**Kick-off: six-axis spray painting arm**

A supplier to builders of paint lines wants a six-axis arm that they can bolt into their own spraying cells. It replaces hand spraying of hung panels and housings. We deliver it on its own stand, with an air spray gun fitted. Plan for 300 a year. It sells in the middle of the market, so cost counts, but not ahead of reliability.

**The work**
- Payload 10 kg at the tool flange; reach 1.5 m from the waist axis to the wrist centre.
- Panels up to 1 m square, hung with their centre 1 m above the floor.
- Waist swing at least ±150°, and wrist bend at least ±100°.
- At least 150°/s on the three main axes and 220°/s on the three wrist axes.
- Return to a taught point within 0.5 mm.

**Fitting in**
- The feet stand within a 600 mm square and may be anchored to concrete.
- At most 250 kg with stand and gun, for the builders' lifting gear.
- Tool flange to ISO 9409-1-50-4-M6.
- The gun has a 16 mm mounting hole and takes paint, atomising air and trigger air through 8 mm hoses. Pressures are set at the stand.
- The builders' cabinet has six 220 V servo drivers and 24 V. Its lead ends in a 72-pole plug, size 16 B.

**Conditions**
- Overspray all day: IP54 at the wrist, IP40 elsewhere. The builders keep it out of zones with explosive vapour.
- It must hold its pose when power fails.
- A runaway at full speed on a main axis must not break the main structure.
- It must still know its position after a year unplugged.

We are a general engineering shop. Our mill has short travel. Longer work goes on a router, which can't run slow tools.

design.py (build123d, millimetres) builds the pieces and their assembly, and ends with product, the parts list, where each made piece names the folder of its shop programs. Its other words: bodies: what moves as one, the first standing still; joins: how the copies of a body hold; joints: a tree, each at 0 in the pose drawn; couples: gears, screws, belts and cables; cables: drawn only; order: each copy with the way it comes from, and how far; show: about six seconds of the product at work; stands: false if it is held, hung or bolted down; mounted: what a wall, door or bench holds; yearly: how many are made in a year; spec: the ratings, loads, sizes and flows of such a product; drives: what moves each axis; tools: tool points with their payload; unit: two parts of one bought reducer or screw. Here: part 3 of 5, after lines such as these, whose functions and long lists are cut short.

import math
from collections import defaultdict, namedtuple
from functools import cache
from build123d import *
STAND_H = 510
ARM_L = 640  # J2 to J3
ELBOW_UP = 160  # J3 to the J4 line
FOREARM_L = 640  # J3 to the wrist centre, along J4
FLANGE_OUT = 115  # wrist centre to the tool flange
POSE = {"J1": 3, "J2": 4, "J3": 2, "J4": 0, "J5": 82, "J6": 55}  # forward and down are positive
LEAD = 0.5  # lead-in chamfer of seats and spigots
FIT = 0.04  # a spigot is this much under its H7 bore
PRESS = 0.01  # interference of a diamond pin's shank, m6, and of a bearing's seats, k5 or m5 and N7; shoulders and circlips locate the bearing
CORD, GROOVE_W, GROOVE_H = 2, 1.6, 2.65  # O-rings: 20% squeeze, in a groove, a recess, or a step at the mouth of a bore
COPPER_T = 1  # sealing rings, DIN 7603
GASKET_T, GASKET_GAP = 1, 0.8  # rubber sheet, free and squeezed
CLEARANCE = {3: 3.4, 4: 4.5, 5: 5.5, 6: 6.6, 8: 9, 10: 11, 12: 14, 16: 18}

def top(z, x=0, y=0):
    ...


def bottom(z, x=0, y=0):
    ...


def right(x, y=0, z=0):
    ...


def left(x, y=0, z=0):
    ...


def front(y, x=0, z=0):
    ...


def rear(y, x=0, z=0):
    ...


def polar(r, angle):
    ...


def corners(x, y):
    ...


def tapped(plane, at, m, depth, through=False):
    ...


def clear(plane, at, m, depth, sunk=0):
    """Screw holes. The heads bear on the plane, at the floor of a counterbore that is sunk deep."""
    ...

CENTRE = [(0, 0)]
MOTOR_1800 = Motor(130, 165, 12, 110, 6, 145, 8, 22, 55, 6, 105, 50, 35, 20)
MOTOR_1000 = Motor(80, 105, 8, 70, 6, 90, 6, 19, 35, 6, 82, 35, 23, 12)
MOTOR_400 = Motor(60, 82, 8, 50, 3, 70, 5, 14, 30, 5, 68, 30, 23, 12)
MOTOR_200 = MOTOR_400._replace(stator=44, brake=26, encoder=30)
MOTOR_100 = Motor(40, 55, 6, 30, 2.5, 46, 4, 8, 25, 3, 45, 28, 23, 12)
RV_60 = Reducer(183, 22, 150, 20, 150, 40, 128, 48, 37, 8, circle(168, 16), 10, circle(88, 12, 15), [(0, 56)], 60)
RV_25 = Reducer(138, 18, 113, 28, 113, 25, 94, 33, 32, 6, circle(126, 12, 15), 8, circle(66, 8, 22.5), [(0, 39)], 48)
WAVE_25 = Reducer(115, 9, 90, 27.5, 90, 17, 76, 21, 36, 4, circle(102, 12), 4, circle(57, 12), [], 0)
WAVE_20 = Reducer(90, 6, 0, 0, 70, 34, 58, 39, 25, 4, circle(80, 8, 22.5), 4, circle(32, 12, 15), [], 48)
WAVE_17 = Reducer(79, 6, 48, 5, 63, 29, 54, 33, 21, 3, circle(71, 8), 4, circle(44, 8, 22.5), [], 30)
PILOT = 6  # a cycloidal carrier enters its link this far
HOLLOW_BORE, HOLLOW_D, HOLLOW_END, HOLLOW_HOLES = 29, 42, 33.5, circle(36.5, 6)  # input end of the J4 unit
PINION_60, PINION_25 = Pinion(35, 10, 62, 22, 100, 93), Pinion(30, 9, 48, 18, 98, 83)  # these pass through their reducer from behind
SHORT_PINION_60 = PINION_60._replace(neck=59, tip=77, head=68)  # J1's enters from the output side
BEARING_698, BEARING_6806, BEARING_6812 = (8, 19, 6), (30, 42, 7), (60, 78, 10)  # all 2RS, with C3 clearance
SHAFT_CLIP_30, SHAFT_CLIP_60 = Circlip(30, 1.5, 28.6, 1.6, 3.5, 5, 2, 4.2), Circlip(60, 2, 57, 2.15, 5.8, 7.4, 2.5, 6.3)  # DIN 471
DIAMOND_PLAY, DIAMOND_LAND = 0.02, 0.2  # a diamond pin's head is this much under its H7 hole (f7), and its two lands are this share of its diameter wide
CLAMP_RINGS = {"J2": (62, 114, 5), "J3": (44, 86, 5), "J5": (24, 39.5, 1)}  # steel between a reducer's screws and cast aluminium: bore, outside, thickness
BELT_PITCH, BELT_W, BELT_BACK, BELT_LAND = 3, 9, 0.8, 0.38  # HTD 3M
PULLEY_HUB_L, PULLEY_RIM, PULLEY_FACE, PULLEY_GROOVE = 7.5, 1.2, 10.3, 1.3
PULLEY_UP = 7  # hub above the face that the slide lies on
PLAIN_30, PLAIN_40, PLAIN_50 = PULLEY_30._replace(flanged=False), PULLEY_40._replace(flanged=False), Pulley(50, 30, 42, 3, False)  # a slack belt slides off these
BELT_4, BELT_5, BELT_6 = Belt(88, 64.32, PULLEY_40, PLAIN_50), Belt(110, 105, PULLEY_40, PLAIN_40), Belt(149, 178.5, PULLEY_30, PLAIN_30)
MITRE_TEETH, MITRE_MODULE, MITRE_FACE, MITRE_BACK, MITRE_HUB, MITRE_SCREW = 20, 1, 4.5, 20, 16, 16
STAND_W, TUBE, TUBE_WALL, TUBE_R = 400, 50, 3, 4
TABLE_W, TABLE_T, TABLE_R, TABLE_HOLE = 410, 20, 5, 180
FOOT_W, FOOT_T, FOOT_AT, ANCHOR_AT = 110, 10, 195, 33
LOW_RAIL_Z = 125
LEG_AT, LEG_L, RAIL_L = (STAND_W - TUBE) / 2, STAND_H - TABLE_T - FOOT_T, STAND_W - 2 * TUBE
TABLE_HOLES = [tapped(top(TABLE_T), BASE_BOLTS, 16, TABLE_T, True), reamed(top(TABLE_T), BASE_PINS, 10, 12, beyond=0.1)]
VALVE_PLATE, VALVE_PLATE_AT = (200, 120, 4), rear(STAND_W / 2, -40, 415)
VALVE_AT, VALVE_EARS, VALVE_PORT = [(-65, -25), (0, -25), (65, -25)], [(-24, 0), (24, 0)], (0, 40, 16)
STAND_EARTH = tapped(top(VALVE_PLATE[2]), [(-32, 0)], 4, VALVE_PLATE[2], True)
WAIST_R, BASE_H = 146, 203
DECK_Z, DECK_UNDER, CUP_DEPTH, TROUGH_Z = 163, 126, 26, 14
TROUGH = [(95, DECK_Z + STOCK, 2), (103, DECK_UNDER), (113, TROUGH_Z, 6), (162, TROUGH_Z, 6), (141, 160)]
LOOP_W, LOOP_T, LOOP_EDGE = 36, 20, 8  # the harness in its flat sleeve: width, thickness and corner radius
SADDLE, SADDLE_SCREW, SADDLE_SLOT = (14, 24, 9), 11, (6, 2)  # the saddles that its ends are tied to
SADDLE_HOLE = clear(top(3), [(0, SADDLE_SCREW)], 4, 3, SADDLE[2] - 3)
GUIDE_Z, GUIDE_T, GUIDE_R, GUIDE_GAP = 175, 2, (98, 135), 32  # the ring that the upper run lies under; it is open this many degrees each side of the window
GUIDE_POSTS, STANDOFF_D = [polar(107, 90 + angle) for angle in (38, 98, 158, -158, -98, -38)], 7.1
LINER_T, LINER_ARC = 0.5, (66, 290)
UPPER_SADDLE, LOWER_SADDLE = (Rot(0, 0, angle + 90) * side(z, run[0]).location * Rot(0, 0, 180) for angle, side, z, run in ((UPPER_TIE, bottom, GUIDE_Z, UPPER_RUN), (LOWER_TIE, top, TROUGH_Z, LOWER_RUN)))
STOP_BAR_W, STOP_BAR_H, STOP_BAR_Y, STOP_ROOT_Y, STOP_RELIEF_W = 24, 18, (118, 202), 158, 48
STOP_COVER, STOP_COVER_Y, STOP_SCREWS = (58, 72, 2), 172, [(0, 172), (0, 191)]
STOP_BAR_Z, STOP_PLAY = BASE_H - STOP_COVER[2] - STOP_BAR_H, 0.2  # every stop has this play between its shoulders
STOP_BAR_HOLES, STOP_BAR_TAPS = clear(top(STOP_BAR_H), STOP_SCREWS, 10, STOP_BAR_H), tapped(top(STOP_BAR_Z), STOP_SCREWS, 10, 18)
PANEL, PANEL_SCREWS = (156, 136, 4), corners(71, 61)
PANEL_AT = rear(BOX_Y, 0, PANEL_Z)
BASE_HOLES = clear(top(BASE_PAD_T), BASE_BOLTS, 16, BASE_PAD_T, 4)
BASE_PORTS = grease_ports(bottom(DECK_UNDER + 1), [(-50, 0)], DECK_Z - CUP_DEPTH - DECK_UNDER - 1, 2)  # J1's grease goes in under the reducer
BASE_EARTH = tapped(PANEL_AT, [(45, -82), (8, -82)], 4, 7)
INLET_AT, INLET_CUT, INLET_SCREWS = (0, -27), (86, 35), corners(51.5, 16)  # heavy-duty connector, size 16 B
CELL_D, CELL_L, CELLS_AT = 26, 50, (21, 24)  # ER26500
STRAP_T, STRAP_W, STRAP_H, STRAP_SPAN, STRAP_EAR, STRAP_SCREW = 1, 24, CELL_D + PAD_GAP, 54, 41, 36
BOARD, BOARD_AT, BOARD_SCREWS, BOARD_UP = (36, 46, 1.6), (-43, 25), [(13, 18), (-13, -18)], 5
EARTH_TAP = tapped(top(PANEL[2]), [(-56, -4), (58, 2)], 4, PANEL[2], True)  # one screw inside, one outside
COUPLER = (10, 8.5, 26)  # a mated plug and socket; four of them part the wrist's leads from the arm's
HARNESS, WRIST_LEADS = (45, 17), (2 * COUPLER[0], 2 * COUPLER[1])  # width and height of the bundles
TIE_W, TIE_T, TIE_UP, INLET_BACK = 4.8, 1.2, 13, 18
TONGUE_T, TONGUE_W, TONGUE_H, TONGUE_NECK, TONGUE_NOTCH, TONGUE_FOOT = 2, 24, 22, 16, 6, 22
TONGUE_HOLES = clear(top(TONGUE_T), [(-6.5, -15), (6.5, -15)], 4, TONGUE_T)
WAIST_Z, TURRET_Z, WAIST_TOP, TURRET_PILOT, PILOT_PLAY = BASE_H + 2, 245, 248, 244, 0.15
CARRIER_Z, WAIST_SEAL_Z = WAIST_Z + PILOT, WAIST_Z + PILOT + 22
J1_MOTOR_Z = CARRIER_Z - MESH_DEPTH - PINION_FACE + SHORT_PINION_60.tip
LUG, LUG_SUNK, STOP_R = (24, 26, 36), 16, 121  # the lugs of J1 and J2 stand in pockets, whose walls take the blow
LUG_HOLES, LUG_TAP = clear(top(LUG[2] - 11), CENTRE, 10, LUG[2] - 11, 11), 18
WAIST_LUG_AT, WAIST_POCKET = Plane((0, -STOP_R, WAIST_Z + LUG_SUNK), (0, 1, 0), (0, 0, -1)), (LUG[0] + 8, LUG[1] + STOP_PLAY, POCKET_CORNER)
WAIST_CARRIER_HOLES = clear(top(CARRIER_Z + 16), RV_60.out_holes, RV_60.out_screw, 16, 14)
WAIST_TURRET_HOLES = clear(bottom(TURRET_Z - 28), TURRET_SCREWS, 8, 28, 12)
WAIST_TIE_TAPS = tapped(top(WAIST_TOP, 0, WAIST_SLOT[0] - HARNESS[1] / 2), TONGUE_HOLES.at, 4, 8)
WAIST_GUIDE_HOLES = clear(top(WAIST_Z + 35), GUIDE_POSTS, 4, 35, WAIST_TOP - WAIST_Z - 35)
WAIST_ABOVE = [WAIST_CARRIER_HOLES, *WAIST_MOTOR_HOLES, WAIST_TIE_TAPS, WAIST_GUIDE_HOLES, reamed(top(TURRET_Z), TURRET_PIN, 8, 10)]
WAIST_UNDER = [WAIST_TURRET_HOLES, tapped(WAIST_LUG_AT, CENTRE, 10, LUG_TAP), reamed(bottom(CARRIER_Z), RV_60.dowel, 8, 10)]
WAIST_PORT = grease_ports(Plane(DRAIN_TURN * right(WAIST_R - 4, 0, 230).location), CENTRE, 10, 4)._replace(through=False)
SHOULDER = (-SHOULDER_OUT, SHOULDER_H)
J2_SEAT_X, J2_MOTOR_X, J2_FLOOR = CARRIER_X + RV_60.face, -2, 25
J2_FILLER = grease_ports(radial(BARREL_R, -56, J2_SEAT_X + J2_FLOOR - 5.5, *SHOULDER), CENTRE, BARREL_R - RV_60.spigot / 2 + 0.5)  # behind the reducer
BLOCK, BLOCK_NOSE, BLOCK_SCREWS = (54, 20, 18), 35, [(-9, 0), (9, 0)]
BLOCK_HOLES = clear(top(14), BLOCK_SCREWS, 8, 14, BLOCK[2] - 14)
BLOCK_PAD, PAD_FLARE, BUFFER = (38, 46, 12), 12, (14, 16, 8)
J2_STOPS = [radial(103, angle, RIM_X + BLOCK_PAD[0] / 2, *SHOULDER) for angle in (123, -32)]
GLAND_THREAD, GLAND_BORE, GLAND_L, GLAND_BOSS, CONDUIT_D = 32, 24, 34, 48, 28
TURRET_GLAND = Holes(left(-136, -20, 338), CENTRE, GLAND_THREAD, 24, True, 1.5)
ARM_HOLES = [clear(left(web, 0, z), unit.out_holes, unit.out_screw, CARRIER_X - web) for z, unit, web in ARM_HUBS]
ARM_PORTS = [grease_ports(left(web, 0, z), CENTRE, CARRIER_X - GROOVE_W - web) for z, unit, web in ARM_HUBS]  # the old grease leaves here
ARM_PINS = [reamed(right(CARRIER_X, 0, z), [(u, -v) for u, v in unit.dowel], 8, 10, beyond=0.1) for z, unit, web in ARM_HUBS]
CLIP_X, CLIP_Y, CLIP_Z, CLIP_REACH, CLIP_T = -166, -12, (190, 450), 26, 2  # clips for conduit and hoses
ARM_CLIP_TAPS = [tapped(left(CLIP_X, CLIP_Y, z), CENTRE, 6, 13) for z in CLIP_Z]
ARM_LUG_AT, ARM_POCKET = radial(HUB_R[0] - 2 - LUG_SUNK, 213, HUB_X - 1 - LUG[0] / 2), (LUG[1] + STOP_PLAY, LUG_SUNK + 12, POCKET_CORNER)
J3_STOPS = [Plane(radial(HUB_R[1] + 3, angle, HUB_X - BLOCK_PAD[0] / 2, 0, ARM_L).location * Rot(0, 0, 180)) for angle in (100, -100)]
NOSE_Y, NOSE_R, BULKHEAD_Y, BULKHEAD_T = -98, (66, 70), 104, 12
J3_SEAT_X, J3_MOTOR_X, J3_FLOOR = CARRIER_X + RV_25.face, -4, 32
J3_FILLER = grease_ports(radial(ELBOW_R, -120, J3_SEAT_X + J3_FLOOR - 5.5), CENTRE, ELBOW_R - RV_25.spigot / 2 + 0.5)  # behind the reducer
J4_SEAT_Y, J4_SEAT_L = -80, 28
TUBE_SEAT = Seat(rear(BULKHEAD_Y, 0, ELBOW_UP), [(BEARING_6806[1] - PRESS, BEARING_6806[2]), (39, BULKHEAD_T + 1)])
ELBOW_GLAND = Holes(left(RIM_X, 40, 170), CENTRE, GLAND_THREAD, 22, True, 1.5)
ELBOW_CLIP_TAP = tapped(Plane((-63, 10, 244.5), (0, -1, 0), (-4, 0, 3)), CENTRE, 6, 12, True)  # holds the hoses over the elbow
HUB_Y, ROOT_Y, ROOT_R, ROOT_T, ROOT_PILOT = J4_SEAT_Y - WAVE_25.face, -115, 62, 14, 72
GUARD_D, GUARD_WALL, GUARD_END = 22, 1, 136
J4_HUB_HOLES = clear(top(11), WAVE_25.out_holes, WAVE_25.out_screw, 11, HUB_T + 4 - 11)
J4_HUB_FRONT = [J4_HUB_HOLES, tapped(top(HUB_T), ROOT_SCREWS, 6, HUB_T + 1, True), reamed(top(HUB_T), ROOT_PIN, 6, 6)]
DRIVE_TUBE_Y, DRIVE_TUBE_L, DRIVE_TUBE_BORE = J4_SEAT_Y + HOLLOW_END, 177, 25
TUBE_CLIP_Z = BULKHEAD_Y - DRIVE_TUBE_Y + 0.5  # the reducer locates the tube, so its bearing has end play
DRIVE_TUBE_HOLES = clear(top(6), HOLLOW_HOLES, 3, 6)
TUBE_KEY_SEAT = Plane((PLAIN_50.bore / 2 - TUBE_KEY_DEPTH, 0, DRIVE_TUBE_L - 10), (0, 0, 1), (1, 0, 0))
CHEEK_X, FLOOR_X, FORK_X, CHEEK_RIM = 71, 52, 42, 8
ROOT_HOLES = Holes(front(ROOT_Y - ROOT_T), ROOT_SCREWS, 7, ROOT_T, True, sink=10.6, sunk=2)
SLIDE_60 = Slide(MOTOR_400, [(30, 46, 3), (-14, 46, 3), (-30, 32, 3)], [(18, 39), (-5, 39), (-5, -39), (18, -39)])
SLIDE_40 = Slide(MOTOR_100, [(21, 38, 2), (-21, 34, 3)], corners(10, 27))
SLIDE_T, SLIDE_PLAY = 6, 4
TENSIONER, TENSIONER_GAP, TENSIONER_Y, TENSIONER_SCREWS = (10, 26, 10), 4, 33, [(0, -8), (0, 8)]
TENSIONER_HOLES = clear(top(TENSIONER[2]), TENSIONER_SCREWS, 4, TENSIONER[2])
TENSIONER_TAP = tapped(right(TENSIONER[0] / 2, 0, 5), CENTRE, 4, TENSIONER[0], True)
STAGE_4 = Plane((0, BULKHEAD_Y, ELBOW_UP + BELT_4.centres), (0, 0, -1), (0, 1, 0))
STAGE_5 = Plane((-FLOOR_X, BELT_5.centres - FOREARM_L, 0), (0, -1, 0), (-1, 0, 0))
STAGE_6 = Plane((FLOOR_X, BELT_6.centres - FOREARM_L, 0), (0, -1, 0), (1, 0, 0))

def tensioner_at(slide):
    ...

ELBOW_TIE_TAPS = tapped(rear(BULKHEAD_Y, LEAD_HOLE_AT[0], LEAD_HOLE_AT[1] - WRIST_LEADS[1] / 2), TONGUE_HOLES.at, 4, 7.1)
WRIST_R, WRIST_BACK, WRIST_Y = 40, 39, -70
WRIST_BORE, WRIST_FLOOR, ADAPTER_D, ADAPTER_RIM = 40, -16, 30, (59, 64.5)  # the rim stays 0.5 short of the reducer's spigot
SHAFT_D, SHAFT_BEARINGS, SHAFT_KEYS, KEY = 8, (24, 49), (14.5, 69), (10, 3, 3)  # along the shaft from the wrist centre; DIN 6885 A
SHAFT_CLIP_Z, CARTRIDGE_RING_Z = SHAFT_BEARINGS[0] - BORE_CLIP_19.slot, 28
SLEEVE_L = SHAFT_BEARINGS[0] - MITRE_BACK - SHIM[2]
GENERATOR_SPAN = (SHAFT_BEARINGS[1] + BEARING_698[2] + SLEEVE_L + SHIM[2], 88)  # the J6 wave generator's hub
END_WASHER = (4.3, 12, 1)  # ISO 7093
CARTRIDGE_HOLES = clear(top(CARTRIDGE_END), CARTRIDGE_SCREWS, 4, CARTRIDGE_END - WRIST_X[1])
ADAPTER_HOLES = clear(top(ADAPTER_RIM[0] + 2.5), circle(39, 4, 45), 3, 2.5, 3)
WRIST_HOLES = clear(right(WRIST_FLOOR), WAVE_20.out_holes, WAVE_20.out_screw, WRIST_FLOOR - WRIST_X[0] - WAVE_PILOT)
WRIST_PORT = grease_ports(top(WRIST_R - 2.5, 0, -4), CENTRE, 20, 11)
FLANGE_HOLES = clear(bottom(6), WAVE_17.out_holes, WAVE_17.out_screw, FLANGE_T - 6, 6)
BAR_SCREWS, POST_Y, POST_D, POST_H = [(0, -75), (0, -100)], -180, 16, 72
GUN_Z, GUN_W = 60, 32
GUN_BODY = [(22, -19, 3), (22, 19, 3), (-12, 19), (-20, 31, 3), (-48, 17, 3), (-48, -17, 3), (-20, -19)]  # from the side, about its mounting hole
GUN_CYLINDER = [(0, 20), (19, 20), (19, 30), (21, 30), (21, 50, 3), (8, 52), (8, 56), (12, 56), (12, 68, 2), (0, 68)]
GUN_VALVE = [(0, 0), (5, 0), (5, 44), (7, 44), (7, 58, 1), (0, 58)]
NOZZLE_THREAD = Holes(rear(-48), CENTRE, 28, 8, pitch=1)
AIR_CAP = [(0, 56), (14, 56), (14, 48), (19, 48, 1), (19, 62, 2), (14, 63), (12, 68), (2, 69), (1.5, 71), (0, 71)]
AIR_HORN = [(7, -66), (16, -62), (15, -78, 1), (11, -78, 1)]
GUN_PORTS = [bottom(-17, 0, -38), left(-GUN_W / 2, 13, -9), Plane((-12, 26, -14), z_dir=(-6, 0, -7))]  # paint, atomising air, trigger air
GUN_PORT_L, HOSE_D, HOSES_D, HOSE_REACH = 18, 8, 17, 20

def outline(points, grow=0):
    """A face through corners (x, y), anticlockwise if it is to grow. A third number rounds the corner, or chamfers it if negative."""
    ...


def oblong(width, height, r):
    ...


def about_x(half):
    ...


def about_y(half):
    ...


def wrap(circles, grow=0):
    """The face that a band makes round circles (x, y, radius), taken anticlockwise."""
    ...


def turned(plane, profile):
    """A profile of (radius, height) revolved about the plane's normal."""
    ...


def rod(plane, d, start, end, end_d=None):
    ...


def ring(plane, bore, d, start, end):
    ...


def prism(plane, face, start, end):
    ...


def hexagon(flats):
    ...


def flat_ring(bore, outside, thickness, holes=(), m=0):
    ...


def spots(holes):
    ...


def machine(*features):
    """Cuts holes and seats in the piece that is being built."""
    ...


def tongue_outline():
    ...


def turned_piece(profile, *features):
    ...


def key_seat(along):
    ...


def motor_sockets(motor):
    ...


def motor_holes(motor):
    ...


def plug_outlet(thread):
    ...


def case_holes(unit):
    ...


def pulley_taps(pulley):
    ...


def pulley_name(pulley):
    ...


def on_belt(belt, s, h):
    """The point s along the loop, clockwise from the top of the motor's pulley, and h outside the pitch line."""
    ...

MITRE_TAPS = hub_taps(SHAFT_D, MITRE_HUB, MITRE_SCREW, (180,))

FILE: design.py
def diamond_pin(d, length, shank):
    """The shank is m6. The head bears only on two lands, toward x: it clocks a link, and leaves the centring to the spigot."""
    land, waist = DIAMOND_LAND * d / 2, DIAMOND_LAND * d / 2 + d / 2 * math.tan(math.radians(30))
    with BuildPart() as pin:
        revolve(Plane.XZ * outline([(0, shank), ((d - DIAMOND_PLAY) / 2, shank), ((d - DIAMOND_PLAY) / 2, length, -LEAD), (0, length)]), Axis.Z)
        extrude(outline(about_x([(d / 2, land), (0, waist), (-d / 2, land)])), length, mode=Mode.INTERSECT)
        revolve(Plane.XZ * outline([(0, 0), ((d + PRESS) / 2, 0, -LEAD), ((d + PRESS) / 2, shank), (0, shank)]), Axis.Z)
    return pin.part


def make_key():
    with BuildPart() as key:
        with BuildSketch():
            SlotOverall(*KEY[:2])
        extrude(amount=KEY[2])
    return key.part


def o_ring(bore):
    with BuildPart() as seal:
        Torus((bore + GROOVE_W) / 2, CORD / 2)
    return seal.part


def shaft_seal(bore, outside, width):
    """The open side with the spring looks up, toward the grease."""
    r, h = bore / 2, (outside - bore) / 2
    case = [(0.93, 0), (1, 0.1), (1, 0.9), (0.93, 1), (0.76, 1), (0.72, 0.95), (0.72, 0.28)]
    lip = [(0.3, 0.28), (0.3, 0.56), (0.41, 0.66), (0.36, 0.88), (0.23, 0.95), (0, 0.72), (0.2, 0.28), (0.22, 0)]
    return turned_piece([(r + a * h, b * width) for a, b in case] + [(r + a * width, b * width) for a, b in lip])


def bearing_ring(size, outer):
    bore, outside, width = size
    race = bore / 2 + 0.16 * (outside - bore)
    if outer:  # balls and seals go with the outer ring
        return turned_piece([(race + 0.1, 0.3), (race + 0.2 * (outside - bore), 0.3), (race + 0.2 * (outside - bore), 0), (outside / 2, 0, -0.3), (outside / 2, width, -0.3),
                             (race + 0.2 * (outside - bore), width), (race + 0.2 * (outside - bore), width - 0.3), (race + 0.1, width - 0.3)])
    return turned_piece([(bore / 2, 0, -0.3), (race, 0), (race, width), (bore / 2, width, -0.3)])


def circlip(clip):
    """Sprung into its groove; it thins toward its lugs."""
    r, side = clip.groove / 2, 1 if clip.groove < clip.d else -1
    reach, across = r + side * (clip.lug / 2 + 0.05), (clip.gap + clip.lug) / 2 - 0.3
    with BuildPart() as spring:
        with BuildSketch():
            for (radius, x), mode in zip(sorted([(r, 0), (r + 0.8 * side * clip.width, -0.2 * side * clip.width)], reverse=True), (Mode.ADD, Mode.SUBTRACT)):
                with Locations((x, 0)):
                    Circle(radius, mode=mode)
            with Locations(about_x([(math.sqrt(reach ** 2 - across ** 2), across)])):
                Circle(clip.lug / 2 - 0.05)
                Circle(clip.hole / 2, mode=Mode.SUBTRACT)
            Rectangle(clip.groove, clip.gap, align=(Align.MIN, Align.CENTER), mode=Mode.SUBTRACT)
        extrude(amount=clip.thickness)
    return spring.part


# ================================================================ electrics, hoses and gun
def make_battery_board():
    with BuildPart() as board:
        with BuildSketch():
            Rectangle(*BOARD[:2])
            with Locations(BOARD_SCREWS):
                Circle(1.6, mode=Mode.SUBTRACT)
        extrude(amount=BOARD[2])
    return board.part


def make_board_spacer():
    return turned_piece([(1.6, 0), (3, 0), (3, BOARD_UP), (1.6, BOARD_UP)])


def make_cell():
    return turned_piece([(0, -CELL_L / 2), (CELL_D / 2, -CELL_L / 2, 1), (CELL_D / 2, CELL_L / 2 - 1.5, 1), (3.5, CELL_L / 2 - 1.5), (3.5, CELL_L / 2), (0, CELL_L / 2)])


INLET_HOLES, INLET_GRIP = clear(top(5), INLET_SCREWS, 4, 5), bottom(-INLET_BACK, 0, -HARNESS[1] / 2)


def make_inlet():
    with BuildPart() as inlet:
        add(prism(Plane.XY, oblong(114, 44, 5), 0, 5))
        add(prism(Plane.XY, oblong(93, 43, 5), 5, 29))
        add(prism(Plane.XY, oblong(INLET_CUT[0] - 2, INLET_CUT[1] - 1, 3), -INLET_BACK, 0))  # the insert's terminals
        add(INLET_GRIP.location * prism(front(0), tongue_outline(), 0, TONGUE_T))  # grip frame
        add(prism(Plane.XY, oblong(85, 35, 3), 17, 29), mode=Mode.SUBTRACT)
        with BuildSketch(top(17)):
            with GridLocations(6, 5, 12, 6):
                Circle(0.8)
        extrude(amount=9)
        for turn in (0, 180):  # latches
            latch = outline([(12, 12, 4), (24, 9, 4), (40, 30, 2), (36, 36, 2), (16, 25, 4)])
            add([Rot(0, 0, turn) * prism(side, latch, 46, 48) for side in (right(0), right(-94))])
            add(Rot(0, 0, turn) * rod(right(0, 35, 31), 6, -47, 47))
        machine(INLET_HOLES)
    return inlet.part


def make_tie_saddle():
    """It stands on z = 0; the harness runs over it along y, and the tie passes through it at y = 0."""
    with BuildPart() as saddle:
        add(prism(top(0, 0, SADDLE_SCREW / 2), oblong(*SADDLE[:2], 1), 0, SADDLE[2]))
        with Locations((0, 0, SADDLE[2] - 4)):
            Box(SADDLE[0], *SADDLE_SLOT, mode=Mode.SUBTRACT)
        machine(SADDLE_HOLE)
    return saddle.part


def make_trough_liner():
    face = [p[:2] for p in TROUGH[1:2]] + TROUGH[2:]
    back = [(p[0] + side * LINER_T, p[1] + LINER_T * (p[1] == TROUGH_Z), *p[2:]) for p, side in zip(face, (1, 1, -1, -1))]
    with BuildPart() as liner:
        revolve(Plane.XZ * outline(face + back[::-1]), Axis.Z, LINER_ARC[1] - LINER_ARC[0])
    return liner.part


def make_standoff():
    return flat_ring(4, STANDOFF_D, WAIST_Z - GUIDE_Z)


def make_lead_coupler():
    with BuildPart() as coupler:
        add(prism(Plane.XY, oblong(*COUPLER[:2], 2.5), -COUPLER[2] / 2, TIE_W))
        add(prism(Plane.XY, oblong(COUPLER[0] - 1, COUPLER[1] - 1, 2), TIE_W, COUPLER[2] / 2))
    return coupler.part


def make_conduit_gland():
    with BuildPart() as gland:
        add(turned(Plane.XY, [(0, -11), (GLAND_THREAD / 2, -11, -1), (GLAND_THREAD / 2, 0), (18, 0), (18, 12), (21, 12), (21, 26, 2), (16, GLAND_L, 1), (0, GLAND_L)]))
        add(prism(Plane.XY, hexagon(40), 0, 8))
        Hole(GLAND_BORE / 2)
    return gland.part


def make_cable_gland():
    with BuildPart() as gland:
        add(turned(Plane.XY, [(0, -7), (6, -7, -LEAD), (6, 8), (7.5, 8), (7.5, 19, 4), (0, 19)]))
        add(prism(Plane.XY, hexagon(15), 0, 5))
        Hole(2.1)
    return gland.part


def make_tube_bush():
    r = GUARD_D / 2 - GUARD_WALL - 0.05
    return turned_piece([(r - 1.2, -8), (r, -8, -LEAD), (r, 0), (r + 1.5, 0), (r + 1.5, 1.5, LEAD), (r - 1.2, 1.5, 1.2)])


TERMINAL_T, TERMINAL_END = 1, right(21.8, 0, 3.5)


def make_ring_terminal():
    with BuildPart() as terminal:
        with BuildSketch():
            Circle(4.75)
            Rectangle(10, 4.8, align=(Align.MIN, Align.CENTER))
            Circle(2.15, mode=Mode.SUBTRACT)
        extrude(amount=TERMINAL_T)
        add(ring(TERMINAL_END, 4, 6.7, -13.5, 0))
    return terminal.part


def cable_tie(shape):
    """Drawn tight round a shape, with its head toward -y."""
    with BuildPart() as tie:
        with BuildSketch():
            add(shape(TIE_T))
            with Locations((0, shape(0).bounding_box().min.Y - 2)):
                Rectangle(6, 5)
            add(shape(0), mode=Mode.SUBTRACT)
        extrude(amount=TIE_W / 2, both=True)
    return tie.part


def make_hose_tie():
    return cable_tie(lambda grow: Face(Wire.make_circle(HOSES_D / 2 + grow)))


def tongue_tie(width, height):
    neck = TONGUE_NECK / 2
    return cable_tie(lambda grow: outline(about_y([(neck, -TONGUE_T), (max(neck, width / 2), 0), (width / 2, height, 2.5 + grow)]), grow))


def make_harness_tie():
    return tongue_tie(*HARNESS)


def make_loop_tie():
    x, y = LOOP_W / 2 - LOOP_EDGE, LOOP_T / 2 - LOOP_EDGE
    return cable_tie(lambda grow: wrap(about_y([(x, -y, LOOP_EDGE), (x, y, LOOP_EDGE), (SADDLE[0] / 2, LOOP_T / 2 + 2, 1)]), grow))


def make_lead_tie():
    return tongue_tie(*WRIST_LEADS)


def p_clip(d, reach, m):
    """The tab lies on z = 0 with its hole at the origin; the loop's axis runs along y."""
    with BuildPart() as clip:
        with BuildSketch(Plane.XZ):
            with Locations((reach, d / 2 + 2.5)):
                Circle(d / 2 + 2.5)
            with Locations((-8, 0)):
                Rectangle(reach + 8, CLIP_T, align=Align.MIN)
            with Locations((reach, d / 2 + 2.5)):
                Circle(d / 2 + 0.5, mode=Mode.SUBTRACT)
        extrude(amount=7.5, both=True)
        machine(clear(top(CLIP_T), CENTRE, m, CLIP_T))
    return clip.part


def make_conduit_clip():
    return p_clip(CONDUIT_D, CLIP_REACH, 6)


def make_hose_clip():
    return p_clip(HOSES_D, HOSE_REACH, 6)


VALVE_HOLES = clear(top(6), VALVE_EARS, 4, 6)


def valve_block():
    with BuildPart() as block:
        add(prism(Plane.XY, oblong(58, 20, 3), 0, 6))
        add(prism(Plane.XY, oblong(36, 44, 3), 0, 32))
        add(rod(rear(0, 0, VALVE_PORT[2]), 14, -VALVE_PORT[1], VALVE_PORT[1]))  # push-in fittings
        add(rod(rear(0, 0, VALVE_PORT[2]), HOSE_D, -VALVE_PORT[1], VALVE_PORT[1]), mode=Mode.SUBTRACT)
        machine(VALVE_HOLES)
    return block.part


def make_regulator():
    with BuildPart() as regulator:
        add(valve_block())
        add(turned(top(32), [(0, 0), (17, 0), (12, 16), (15, 18), (14, 42, 3), (0, 42)]))
    return regulator.part


def make_trigger_valve():
    with BuildPart() as valve:
        add(valve_block())
        add(prism(top(32), oblong(22, 30, 3), 0, 30))  # coil
        add(rod(top(62), 14, 0, 7))
    return valve.part


GUN_TAP = tapped(right(GUN_W / 2), CENTRE, 8, (GUN_W - POST_D) / 2 + 1.2, True)


def make_spray_gun():
    with BuildPart() as gun:
        extrude(right(0) * outline(GUN_BODY), GUN_W / 2, both=True)
        add(turned(rear(0), GUN_CYLINDER))  # piston housing and fluid adjuster
        add([turned(Plane((x, -22, 18), z_dir=(0, *polar(1, 24))), GUN_VALVE) for x in (-8, 8)])  # fan and air valves
        add(rod(NOZZLE_THREAD.plane, NOZZLE_THREAD.d, -NOZZLE_THREAD.depth, 0))
        for port in GUN_PORTS:
            add(rod(port, 12, -6, GUN_PORT_L))
            add(prism(port, hexagon(15), 5, 13))
            add(rod(port, HOSE_D, 6, GUN_PORT_L), mode=Mode.SUBTRACT)
        add(rod(Plane.XY, POST_D + FIT, -20, 21), mode=Mode.SUBTRACT)
        add([rod(GUN_PORTS[0], 4, -19, GUN_PORT_L), rod(front(0), 3, 36, 60)], mode=Mode.SUBTRACT)  # paint passage with the needle drawn back; needle, piston and air ways are left off
        machine(GUN_TAP)
    return gun.part


def make_air_cap():
    with BuildPart() as cap:
        add(turned(front(0), AIR_CAP))
        add([Rot(0, turn, 0) * prism(Plane.XY, outline(AIR_HORN), -4, 4) for turn in (0, 180)])
        add(rod(front(0), 1.3, AIR_CAP[0][1], AIR_CAP[-1][1]), mode=Mode.SUBTRACT)  # nozzle
    return cap.part


BASE = Pos(0, 0, STAND_H)
TURRET = BASE * Rot(0, 0, POSE["J1"])
ARM = TURRET * Pos(0, *SHOULDER) * Rot(POSE["J2"], 0, 0)
ELBOW = ARM * Pos(0, 0, ARM_L) * Rot(POSE["J3"], 0, 0)
FOREARM = ELBOW * Pos(0, 0, ELBOW_UP) * Rot(0, POSE["J4"], 0)
WRIST = FOREARM * Pos(0, -FOREARM_L, 0) * Rot(POSE["J5"], 0, 0)
TOOL = WRIST * Pos(0, -FLANGE_OUT, 0) * Rot(-90, 0, 0) * Rot(0, 0, POSE["J6"])
FRAMES = {"base": BASE, "turret": TURRET, "lower arm": ARM, "elbow": ELBOW, "forearm": FOREARM, "wrist": WRIST, "tool": TOOL}
FLIP = Rot(0, 180, 0)


def at(frame, plane, z=0):
    return frame * plane.location * Pos(0, 0, z)


def way(frame, x=0, y=0, z=1):
    return [round(v, 6) for v in ((frame * Pos(x, y, z)).position - frame.position).normalized()]


def point(frame, x=0, y=0, z=0):
    return [round(v, 3) for v in (frame * Pos(x, y, z)).position]


# ================================================================ copies, joins and order of assembly
PLACES, BODIES, JOINS = defaultdict(list), defaultdict(list), []


def put(piece, body, *places, travel=60, side=1, direction=None, join=None):
    """A step that brings copies to their places, all from the first one's +z (side -1: from -z). join: the kind, and the copies that they are joined to."""
    names = [f"{piece}-{len(PLACES[piece]) + k + 1}" for k in range(len(places))]
    PLACES[piece] += places
    BODIES[body] += names
    if join:
        JOINS.extend([name, other, join[0]] for name in names for other in join[1:])
    return {"put": names, "from": direction or way(places[0], z=side), "travel": travel}


def last(piece):
    return f"{piece}-{len(PLACES[piece])}"


def unit(first, *others):
    """The parts of one bought unit go in together."""
    return {**first, "put": [name for step in (first, *others) for name in step["put"]]}


def group(name, direction, travel, *steps):
    return [{"group": name, "steps": list(steps)}, {"put": ["@" + name], "from": direction, "travel": travel}]


def screws(m, length, body, frame, holes, over=0, further=1):
    return put(f"Screw M{m}x{length}", body, *(frame * spot * Pos(0, 0, over) for spot in spots(holes)), travel=length + further)


def screws_in_grooves(m, length, body, frame, holes):
    """Each is laid into its groove from the side, and then driven."""
    places, centre = [frame * spot for spot in spots(holes)], at(frame, holes.plane).position
    return [{"put": put(f"Screw M{m}x{length}", body, p)["put"], "path": [[v * (length + 3) for v in way(p)], list(2 * (p.position - centre))]} for p in places]


def dowels(size, body, frame, holes, depth, into):
    return put(f"Dowel {size}", body, *(frame * spot * Pos(0, 0, -depth) for spot in spots(holes)), travel=depth + 2, join=("press", into))


def clocking_pin(size, body, frame, holes, into):
    """A diamond pin is pressed in with its lands square to the line from the joint's axis."""
    (x, y), (spot,) = holes.at[0], spots(holes)
    return put(f"Diamond pin {size}", body, frame * spot * Pos(0, 0, -holes.depth) * Rot(0, 0, math.degrees(math.atan2(y, x)) - 90), travel=holes.depth + 2, join=("press", into))


def plugs(body, frame, holes):
    places = [frame * spot for spot in spots(holes)]
    return [put("Copper ring 10", body, *places, travel=5), put("Grease plug", body, *(p * Pos(0, 0, COPPER_T) for p in places), travel=10)]


def filler(body, frame, holes):
    return put("Filler plug", body, at(frame, holes.plane, -1.2), travel=12)


def face_ring(reducer, body, case):
    """It is laid into the link's recess with grease, before the link meets the reducer."""
    return put(f"O-ring {reducer.face_ring}", body, case * Pos(0, 0, reducer.face + GROOVE_W / 2), side=-1, travel=5)


def in_place(how, step):
    return {"put": step["put"], "in_place": how}


def tie_bracket(body, place):
    return [put("Tie bracket", body, place, travel=10), screws(4, 8, body, place, TONGUE_HOLES)]


def tongue_tied(tie, body, grip, *bound):
    return in_place("tied", put(tie, body, grip * Pos(0, 0, TIE_UP), join=("tie", *bound)))


def loop_tie(body):
    return in_place("tied", put("Loop tie", body, SADDLES[body] * Pos(0, 0, SADDLE[2] + LOOP_T / 2) * Rot(-90, 0, 0), join=("tie", last("Tie saddle"))))


def earth_screws(*places):
    return [put("Ring terminal", "base", *places, travel=10), put("Screw M4x5", "base", *(p * Pos(0, 0, TERMINAL_T) for p in places), travel=10)]


def seal_ring(bore, body, mouth):
    return put(f"O-ring {bore}", body, mouth * Pos(0, 0, -GROOVE_H / 2), travel=5)


def carrier_ring(reducer, body, case):
    return in_place("opened", put(f"O-ring {round(reducer.out - 2 * GROOVE_W)}", body, case * Pos(0, 0, reducer.face - PILOT / 2)))


def set_screws(body, frame, taps, bore, hub):
    return [put("Set screw", body, at(frame, tap.plane, 4 - (hub - bore) / 2), travel=8) for tap in taps]


def bearing(name, place, outer, inner, side=1, travel=30, seat="press"):
    """outer, inner: the body of each ring, and the copy that it is joined to. seat: the outer ring's join."""
    return unit(put(f"{name} outer ring", outer[0], place, side=side, travel=travel, join=(seat, outer[1])), put(f"{name} inner ring", inner[0], place, join=("press", inner[1])))


def motor_unit(name, body, joint, place, rotor=None):
    return unit(put(f"{name} stator", body, place), put(f"{name} brake", body, place), put(f"{name} encoder", body, place), put(f"{name} rotor", f"{joint} rotor", rotor or place))


OUTLETS = {}


def motor_plugs(motor, body, joint, place, turns):
    places = [place * spot * Rot(0, 0, turn) for spot, turn in zip(spots(motor_sockets(motor)), turns)]
    OUTLETS[joint] = [at(p, plug_outlet(motor.plug)) for p in places]
    return put(f"Motor plug M{motor.plug}", body, *places, travel=8)


def geared_motor(name, motor, pinion_name, pinion, body, joint, place, screw, turns):
    """A main axis's motor goes in with its pinion on."""
    return [seal_ring(motor.spigot, body, place * FLIP),
            *group(f"{joint} motor", way(place, z=-1), 330, motor_unit(name, body, joint, place), put(pinion_name, f"{joint} rotor", place),
                   put("Copper ring 6", f"{joint} rotor", place * Pos(0, 0, pinion.head), travel=20),
                   put(f"Screw M6x{pinion.head - motor.reach + 12}", f"{joint} rotor", place * Pos(0, 0, pinion.head + COPPER_T), travel=75)),
            screws(motor.screw, screw, body, place, motor_holes(motor)), motor_plugs(motor, body, joint, place, turns)]


def pulley_place(stage, belt, driven):
    """Turned so that its grooves meet the belt's teeth."""
    first = (math.ceil(belt.centres / BELT_PITCH) + 0.5) * BELT_PITCH if driven else (belt.teeth - 0.5) * BELT_PITCH
    x, y = on_belt(belt, first, 0)
    return stage * Pos(belt.centres * driven, 0, PULLEY_UP) * Rot(0, 0, math.degrees(math.atan2(y, x - belt.centres * driven)))


def pulley_on(body, place, pulley):
    return [put(pulley_name(pulley), body, place, travel=30), *set_screws(body, place, pulley_taps(pulley), pulley.bore, pulley.hub)]


def belt_stage(name, motor, slide_name, slide, belt, body, joint, stage, turn, turns):
    place, small, block = stage * Rot(0, 0, turn), pulley_place(stage, belt, False), stage * tensioner_at(slide)
    return [*group(f"{joint} motor", way(stage), 140, motor_unit(name, body, joint, place, small * Pos(0, 0, -PULLEY_UP)), put(slide_name, body, stage, travel=35),
                   *screws_in_grooves(motor.screw, motor.flange + SLIDE_T, body, place, motor_holes(motor)), *pulley_on(f"{joint} rotor", small, belt.small),
                   motor_plugs(motor, body, joint, place, turns)),
            put(f"{joint} belt", body, stage * Pos(0, 0, PULLEY_UP + PULLEY_HUB_L + PULLEY_RIM + (PULLEY_FACE - BELT_W) / 2), travel=30),
            screws(4, 12, body, stage, clear(top(SLIDE_T), slide.slots, 4, SLIDE_T)),
            *group(f"{joint} tensioner", way(stage), 40, put("Tension block", body, block),
                   *group(f"{joint} jack screw", way(block, 1, 0, 0), 20, put("Screw M4x20", body, at(block, TENSIONER_TAP.plane, 20 - TENSIONER[0] - TENSIONER_GAP)),
                          put("Lock nut", body, at(block, TENSIONER_TAP.plane), side=-1, travel=20))),
            screws(4, 16, body, block, TENSIONER_HOLES)]


def stop_block(body, place, side):
    """The buffer sits on that side of the nose which the lug meets."""
    buffer = place * Pos(BUFFER[0] / 2 + 1 - BLOCK_NOSE, side * BLOCK[1] / 2, BLOCK[2] / 2) * Rot(-90 * side, 0, 0)
    return [put("Stop block", body, place, travel=20), put("Stop buffer", body, buffer, travel=5, join=("glue", last("Stop block"))), screws(8, 25, body, place, BLOCK_HOLES)]


def stop_lug(body, place):
    return [put("Stop lug", body, place), screws(10, 40, body, place, LUG_HOLES)]


def clamped(ring_name, joint, length, body, frame, holes, further=1):
    """A reducer's output screws, with their steel ring."""
    m = next(m for m, d in CLEARANCE.items() if d == holes.d)
    return [put(ring_name, body, at(frame, holes.plane), travel=110), screws(m, length, body, frame, holes, CLAMP_RINGS[joint][2], further)]


def gasketed(cover, gasket, body, place, m, length, holes, **way_in):
    return [put(gasket, body, place, **way_in), put(cover, body, place * Pos(0, 0, GASKET_GAP), **way_in), screws(m, length, body, place, holes, GASKET_GAP)]


def tie_saddle(body, place, length, lean=0):
    """lean: the slope at which it comes in under the base's cone."""
    return [put("Tie saddle", body, place, travel=BASE_H, direction=way(place, lean)), screws(4, length, body, place, SADDLE_HOLE, further=BASE_H)]


def shimmed(body, place):
    """A sleeve and a shim, from a bearing's inner ring along +z."""
    return [put("Shaft sleeve", body, place, travel=35), put("Shim ring", body, place * Pos(0, 0, SLEEVE_L), travel=35)]


def gear_cartridge(holder, holder_place, shaft_name, body, place):
    """A shaft with its bearings slides into its holder behind a circlip, and takes its sleeves, shims and keys, and its mitre gear."""
    first = put(holder, "wrist", holder_place)
    shaft = put(shaft_name, body, place)
    inner = (body, last(shaft_name))
    stops = [bottom(SHAFT_BEARINGS[0])] + [top(SHAFT_BEARINGS[1] + BEARING_698[2])] * (shaft_name == "Gear shaft")
    return [first, *group(f"{body} bearings", way(place, z=-1), 90, shaft,
                          *(bearing("Bearing 698", place * Pos(0, 0, z), ("wrist", last(holder)), inner, side, 40, "glue") for z, side in zip(SHAFT_BEARINGS, (-1, 1)))),
            put("Bore circlip 19", "wrist", holder_place * Pos(0, 0, SHAFT_CLIP_Z), side=-1, travel=20),
            *(step for plane in stops for step in shimmed(body, at(place, plane))),
            *(put("Key", body, at(place, key_seat(z)), travel=2.5, join=("press", inner[1])) for z in SHAFT_KEYS),
            put("Mitre gear", body, place, side=-1, travel=20), *set_screws(body, place, MITRE_TAPS, SHAFT_D, MITRE_HUB)]


UP = [0, 0, 1]
QUARTERS = [Rot(0, 0, turn) for turn in range(0, 360, 90)]
FEET = [Pos(x, y) * Rot(0, 0, 0 if x > 0 else 180) for x, y in corners(FOOT_AT, FOOT_AT)]
VALVES = [VALVE_PLATE_AT.location * Pos(x, y, VALVE_PLATE[2]) for x, y in VALVE_AT]
PANEL_PLACE = at(BASE, PANEL_AT, GASKET_GAP)
INLET = PANEL_PLACE * Pos(*INLET_AT, PANEL[2])
EARTH_IN, EARTH_OUT = (PANEL_PLACE * spot * turn for spot, turn in zip(spots(EARTH_TAP), (Pos(0, 0, -PANEL[2]) * FLIP * Rot(0, 0, -90), Rot(0, 0, -45))))
BASE_EARTHS = [BASE * spot * Rot(0, 0, turn) for spot, turn in zip(spots(BASE_EARTH), (0, -90))]
STAND_EARTH_PLACE = VALVE_PLATE_AT.location * spots(STAND_EARTH)[0] * Rot(0, 0, 90)
WAIST_GRIP, ELBOW_GRIP = at(TURRET, WAIST_TIE_TAPS.plane), at(ELBOW, ELBOW_TIE_TAPS.plane)
COUPLERS = [ELBOW_GRIP * Pos(x, y + COUPLER[1], TIE_UP + 0.5) for x, y in corners(-COUPLER[0] / 2, -COUPLER[1] / 2)]
STRAP, BOARD_PLACE = PANEL_PLACE * Pos(*CELLS_AT) * FLIP, PANEL_PLACE * Pos(*BOARD_AT) * FLIP * Pos(0, 0, BOARD_UP)
CELLS = [STRAP * Pos(side * STRAP_SPAN / 4, 0, CELL_D / 2) * Rot(90, 0, 0) for side in (-1, 1)]
GUIDE, SADDLES = at(TURRET, top(GUIDE_Z)), {"base": BASE * LOWER_SADDLE, "turret": TURRET * UPPER_SADDLE}
STOP_BAR_PLACE, WAIST_LUG = at(BASE, top(STOP_BAR_Z)), at(TURRET, WAIST_LUG_AT)
J1_CASE, J1_MOTOR = at(BASE, top(DECK_Z)), at(TURRET, bottom(J1_MOTOR_Z))
J2_CASE, J2_MOTOR = at(TURRET, left(J2_SEAT_X, *SHOULDER)), at(TURRET, left(J2_MOTOR_X, *SHOULDER))
J3_CASE, J3_MOTOR = at(ELBOW, left(J3_SEAT_X)), at(ELBOW, left(J3_MOTOR_X)) * Rot(0, 0, 180)
J4_CASE, ROLL_HUB = at(ELBOW, front(J4_SEAT_Y, 0, ELBOW_UP)), at(FOREARM, front(HUB_Y))
J5_CASE, J6_CASE = at(FOREARM, right(-FLOOR_X - WAVE_20.flange, -FOREARM_L)), at(WRIST, front(WRIST_Y))
J4_STAGE, J5_STAGE, J6_STAGE = at(ELBOW, STAGE_4), at(FOREARM, STAGE_5), at(FOREARM, STAGE_6)
J4_PULLEY, J5_PULLEY, J6_PULLEY = pulley_place(J4_STAGE, BELT_4, True), pulley_place(J5_STAGE, BELT_5, True), pulley_place(J6_STAGE, BELT_6, True)
DRIVE_TUBE_PLACE = J4_PULLEY * Pos(0, 0, DRIVE_TUBE_Y - BULKHEAD_Y - PULLEY_UP)
CROSS_PLACE = J6_PULLEY * Pos(0, 0, -FLOOR_X - PULLEY_UP)
MESH_TURN = Vector(way(WRIST, 0, -1, 0)).get_signed_angle(Vector(way(CROSS_PLACE, 1, 0, 0)), Vector(way(CROSS_PLACE)))

J6_SHAFT = at(WRIST, front(0)) * Rot(0, 0, 180 / MITRE_TEETH - MESH_TURN)
COVERS = [at(FOREARM, right(CHEEK_X)), at(FOREARM, left(-CHEEK_X))]
CLIPS = [at(ARM, tap.plane, CLIP_T) for tap in ARM_CLIP_TAPS]
HOSE_CLIPS, ELBOW_CLIP = [at(ARM, tap.plane) * Rot(0, 0, 180) for tap in ARM_CLIP_TAPS], at(ELBOW, ELBOW_CLIP_TAP.plane)
GUN = TOOL * Pos(0, POST_Y, GUN_Z)

STAND_STEPS = [
    put("Foot", "base", *FEET),
    *(put("Leg", "base", Pos(x, y, FOOT_T), join=("weld", f"Foot-{k + 1}")) for k, (x, y) in enumerate(corners(LEG_AT, LEG_AT))),  # MAG fillet welds
    *(put("Rail", "base", at(turn, right(-RAIL_L / 2, LEG_AT, z)), direction=way(turn, 0, 1, 0), join=("weld", f"Leg-{k + 1}", f"Leg-{(k + 1) % 4 + 1}"))
      for z in (LOW_RAIL_Z, STAND_H - TABLE_T - TUBE / 2) for k, turn in enumerate(QUARTERS)),
    put("Top plate", "base", Pos(0, 0, STAND_H - TABLE_T), join=("weld", "Leg-1", "Leg-2", "Leg-3", "Leg-4")),
    put("Valve plate", "base", VALVE_PLATE_AT.location, join=("weld", "Rail-5")),
    put("Floor anchor", "base", *(foot * Pos(ANCHOR_AT, 0, FOOT_T) for foot in FEET)),
    put("Regulator", "base", *VALVES[:2]), put("Trigger valve", "base", VALVES[2]), *(screws(4, 10, "base", valve, VALVE_HOLES) for valve in VALVES)]

BASE_STEPS = [
    dowels("10x24", "base", Pos(0, 0, STAND_H - TABLE_T), TABLE_HOLES[1], 12, "Top plate-1"),
    *group("base", UP, 60, put("Base", "base", BASE), *plugs("base", BASE, BASE_PORTS), *tie_saddle("base", SADDLES["base"], 12, 0.03), loop_tie("base"),
           in_place("wound", put("Trough liner", "base", BASE * Rot(0, 0, 90 + LINER_ARC[0]), join=("glue", "Base-1")))),
    screws(16, 45, "base", BASE, BASE_HOLES),
    put("Stop bar", "base", STOP_BAR_PLACE, travel=25), put("Stop cover", "base", STOP_BAR_PLACE * Pos(0, 0, STOP_BAR_H), travel=10), screws(10, 35, "base", STOP_BAR_PLACE, STOP_BAR_HOLES, STOP_COVER[2]),
    seal_ring(RV_60.spigot, "base", J1_CASE),
    unit(put("Reducer 60 case", "base", J1_CASE, travel=80), put("Reducer 60 carrier", "turret", at(TURRET, top(DECK_Z)))),
    screws(8, 35, "base", J1_CASE, case_holes(RV_60)), carrier_ring(RV_60, "turret", J1_CASE)]

TURRET_STEPS = [
    *group("turret", UP, 60, put("Waist plate", "turret", TURRET),
           put("Shaft seal 35", "turret", at(TURRET, bottom(WAIST_SEAL_Z)), travel=20, join=("press", "Waist plate-1")),
           face_ring(RV_60, "turret", J1_CASE), *tie_bracket("turret", WAIST_GRIP),
           clocking_pin("8x18", "turret", TURRET, WAIST_UNDER[2], "Waist plate-1"), dowels("8x18", "turret", TURRET, WAIST_ABOVE[-1], 10, "Waist plate-1"),
           *plugs("turret", TURRET, WAIST_PORT), *stop_lug("turret", WAIST_LUG),
           *(put("Stop buffer", "turret", at(WAIST_LUG, flank(0, (BUFFER[0] - LUG[0]) / 2, LUG[2] - 1 - BUFFER[1] / 2), LUG[1] / 2), travel=5, join=("glue", "Stop lug-1")) for flank in (front, rear)),
           put("Waist wiper", "turret", at(TURRET, bottom(WAIST_Z)), travel=30, join=("glue", "Waist plate-1")),
           *group("cable guide", [0, 0, -1], 30, put("Cable guide", "turret", GUIDE), put("Standoff", "turret", *(GUIDE * Pos(*p) for p in GUIDE_POSTS), side=-1, travel=30, join=("press", "Cable guide-1")),
                  *tie_saddle("turret", SADDLES["turret"], 8), put("Lock nut", "turret", at(SADDLES["turret"], bottom(-GUIDE_T, 0, SADDLE_SCREW)), travel=5)),
           screws(4, 45, "turret", TURRET, WAIST_GUIDE_HOLES), loop_tie("turret"),
           tongue_tied("Harness tie", "turret", WAIST_GRIP, "Tie bracket-1"), put("Turret", "turret", TURRET), screws(8, 40, "turret", TURRET, WAIST_TURRET_HOLES)),
    screws(10, 30, "turret", TURRET, WAIST_CARRIER_HOLES),
    seal_ring(MOTOR_1800.spigot, "turret", at(TURRET, top(WAIST_TOP))), put("Motor spacer", "turret", at(TURRET, top(WAIST_TOP)), travel=240),
    *geared_motor("Motor 1800 W", MOTOR_1800, "Reducer 60 short pinion", SHORT_PINION_60, "turret", "J1", J1_MOTOR, 45, (100, -100)),
    put("Shaft seal 35", "turret", J2_CASE * Pos(0, 0, -J2_FLOOR - 8), travel=80, join=("press", "Turret-1")),
    seal_ring(RV_60.spigot, "turret", J2_CASE),
    unit(put("Reducer 60 case", "turret", J2_CASE, travel=80), put("Reducer 60 carrier", "lower arm", at(ARM, left(J2_SEAT_X)))),
    screws(8, 35, "turret", J2_CASE, case_holes(RV_60)), carrier_ring(RV_60, "lower arm", J2_CASE),
    *geared_motor("Motor 1800 W", MOTOR_1800, "Reducer 60 pinion", PINION_60, "turret", "J2", J2_MOTOR, 25, (50, 50)),
    put("Conduit gland", "turret", at(TURRET, TURRET_GLAND.plane), travel=15), filler("turret", TURRET, J2_FILLER)]

ARM_STEPS = [
    *group("lower arm", way(ARM, -1, 0, 0), 40, put("Lower arm", "lower arm", ARM), face_ring(RV_60, "lower arm", J2_CASE), face_ring(RV_25, "lower arm", J3_CASE),
           *(clocking_pin("8x18", "lower arm", ARM, holes, "Lower arm-1") for holes in ARM_PINS),
           *stop_lug("lower arm", at(ARM, ARM_LUG_AT))),
    *clamped("Shoulder clamp ring", "J2", 40, "lower arm", ARM, ARM_HOLES[0]), *(step for holes in ARM_PORTS for step in plugs("lower arm", ARM, holes)),
    *stop_block("turret", at(TURRET, J2_STOPS[0]), -1), *stop_block("turret", at(TURRET, J2_STOPS[1]), 1),
    {"put": put("Hose clip", "lower arm", *HOSE_CLIPS)["put"], "path": [[length * v for v in way(ARM, *move)] for move, length in (((-1, 0, 0), 3), ((0, 1, 0), 20), ((-1, 0, 0), 90))]},
    put("Conduit clip", "lower arm", *CLIPS, travel=90), put("Screw M6x14", "lower arm", *(clip * Pos(0, 0, CLIP_T) for clip in CLIPS), travel=15)]

ELBOW_STEPS = [
    *group("elbow", way(ARM, 1, 0, 0), 40, put("Elbow housing", "elbow", ELBOW),
           put("Shaft seal 30", "elbow", J3_CASE * Pos(0, 0, -J3_FLOOR - 8), travel=70, join=("press", "Elbow housing-1")),
           seal_ring(RV_25.spigot, "elbow", J3_CASE),
           unit(put("Reducer 25 case", "elbow", J3_CASE), put("Reducer 25 carrier", "lower arm", at(ARM, left(J3_SEAT_X, 0, ARM_L)))),
           screws(6, 30, "elbow", J3_CASE, case_holes(RV_25)), carrier_ring(RV_25, "lower arm", J3_CASE)),
    *clamped("Elbow clamp ring", "J3", 35, "lower arm", ARM, ARM_HOLES[1]),
    *stop_block("lower arm", at(ARM, J3_STOPS[0]), -1), *stop_block("lower arm", at(ARM, J3_STOPS[1]), 1),
    *geared_motor("Motor 1000 W", MOTOR_1000, "Reducer 25 pinion", PINION_25, "elbow", "J3", J3_MOTOR, 20, (90, 0)),
    *group("J4 reducer", way(J4_CASE), 240,
           unit(put("J4 reducer case", "elbow", J4_CASE), put("J4 reducer output", "forearm", at(FOREARM, front(J4_SEAT_Y))),
                put("J4 wave generator", "J4 input", DRIVE_TUBE_PLACE * Pos(0, 0, -HOLLOW_END) * FLIP)),
           put("Drive tube", "J4 input", DRIVE_TUBE_PLACE), screws(3, 10, "J4 input", DRIVE_TUBE_PLACE, DRIVE_TUBE_HOLES)),
    screws(4, 16, "elbow", J4_CASE, case_holes(WAVE_25)),
    bearing("Bearing 6806", at(ELBOW, TUBE_SEAT.plane, -BEARING_6806[2]), ("elbow", "Elbow housing-1"), ("J4 input", "Drive tube-1"), travel=40),
    put("Shaft circlip 30", "J4 input", DRIVE_TUBE_PLACE * Pos(0, 0, TUBE_CLIP_Z), travel=30),
    put("Key", "J4 input", at(DRIVE_TUBE_PLACE, TUBE_KEY_SEAT), travel=2.5, join=("press", "Drive tube-1")), *pulley_on("J4 input", J4_PULLEY, PLAIN_50),
    *belt_stage("Motor 400 W", MOTOR_400, "Large motor slide", SLIDE_60, BELT_4, "elbow", "J4", J4_STAGE, 0, (60, 60)),
    *group("roll hub", way(ROLL_HUB), 260, put("Roll hub", "forearm", ROLL_HUB), clocking_pin("6x12", "forearm", ROLL_HUB, J4_HUB_FRONT[2], "Roll hub-1"),
           put("Guard tube", "forearm", at(FOREARM, rear(ROOT_Y - 4)), travel=30, join=("glue", "Roll hub-1")),  # retaining compound
           *(put("Tube bush", "forearm", at(FOREARM, end), travel=12, join=("glue", "Guard tube-1")) for end in (front(ROOT_Y - 4), rear(GUARD_END)))),
    screws(4, 16, "forearm", ROLL_HUB, J4_HUB_HOLES),
    put("Conduit gland", "elbow", at(ELBOW, ELBOW_GLAND.plane), travel=15), filler("elbow", ELBOW, J3_FILLER), *tie_bracket("elbow", ELBOW_GRIP),
    *(put("Lead coupler", "elbow", place, travel=30) for place in COUPLERS),
    tongue_tied("Lead tie", "elbow", ELBOW_GRIP, "Tie bracket-2", *(f"Lead coupler-{k + 1}" for k in range(len(COUPLERS))))]

WRIST_STEPS = [
    put("Forearm", "forearm", FOREARM, direction=way(ROLL_HUB), travel=20), *screws_in_grooves(6, 25, "forearm", FOREARM, ROOT_HOLES),
    put("Wrist body", "wrist", WRIST, direction=way(WRIST, 0, -1, 0), travel=120), face_ring(WAVE_20, "wrist", J5_CASE),
    *group("J5 reducer", way(J5_STAGE), 60,
           unit(put("J5 reducer case", "forearm", J5_CASE), put("J5 reducer output", "wrist", at(WRIST, right(-FLOOR_X - WAVE_20.flange))),
                put("J5 wave generator", "J5 input", J5_PULLEY * Pos(0, 0, WAVE_20.flange - PULLEY_UP) * Rot(180, 0, 0))),
           *pulley_on("J5 input", J5_PULLEY, PLAIN_40)),
    screws(4, 14, "forearm", J5_CASE, case_holes(WAVE_20)), *clamped("Wrist clamp ring", "J5", 10, "wrist", WRIST, WRIST_HOLES, further=90),
    *group("cross drive", way(J6_STAGE), 80, *gear_cartridge("Bevel cartridge", at(WRIST, right(0)), "Cross shaft", "cross shaft", CROSS_PLACE), *pulley_on("cross shaft", J6_PULLEY, PLAIN_30),
           in_place("opened", put(f"O-ring {round(WRIST_BORE - 2 * GROOVE_W)}", "wrist", at(WRIST, right(CARTRIDGE_RING_Z))))),
    screws(4, 30, "wrist", at(WRIST, right(0)), CARTRIDGE_HOLES),
    bearing("Bearing 6812", at(WRIST, right(FORK_X)), ("forearm", "Forearm-1"), ("wrist", "Bevel cartridge-1"), travel=45),
    put("Shaft circlip 60", "wrist", at(WRIST, right(FLOOR_X + SHAFT_CLIP_60.slot - SHAFT_CLIP_60.thickness)), travel=30),
    *group("J6 drive", way(J6_CASE), 80, *gear_cartridge("Wrist adapter", at(WRIST, front(0)), "Gear shaft", "J6 input", J6_SHAFT)),
    screws(3, 8, "wrist", at(WRIST, front(0)), ADAPTER_HOLES),
    seal_ring(WAVE_17.spigot, "wrist", J6_CASE),
    unit(put("J6 reducer case", "wrist", J6_CASE, travel=30), put("J6 reducer output", "tool", TOOL * Pos(0, 0, FLANGE_OUT + WRIST_Y) * FLIP),
         put("J6 wave generator", "J6 input", J6_SHAFT * Pos(0, 0, -WRIST_Y))),
    put("End washer", "J6 input", J6_SHAFT * Pos(0, 0, GENERATOR_SPAN[1]), travel=20), put("Screw M4x8", "J6 input", J6_SHAFT * Pos(0, 0, GENERATOR_SPAN[1] + END_WASHER[2]), travel=25),
    screws(3, 12, "wrist", J6_CASE, case_holes(WAVE_17)), *plugs("wrist", WRIST, WRIST_PORT),
    *group("flange", way(TOOL, z=-1), 20, put("Tool flange", "tool", TOOL), face_ring(WAVE_17, "tool", J6_CASE)), screws(4, 12, "tool", TOOL, FLANGE_HOLES),
    *belt_stage("Motor 200 W", MOTOR_200, "Large motor slide", SLIDE_60, BELT_5, "forearm", "J5", J5_STAGE, 90, (55, -55)),
    *belt_stage("Motor 100 W", MOTOR_100, "Small motor slide", SLIDE_40, BELT_6, "forearm", "J6", J6_STAGE, 90, (0, 0))]
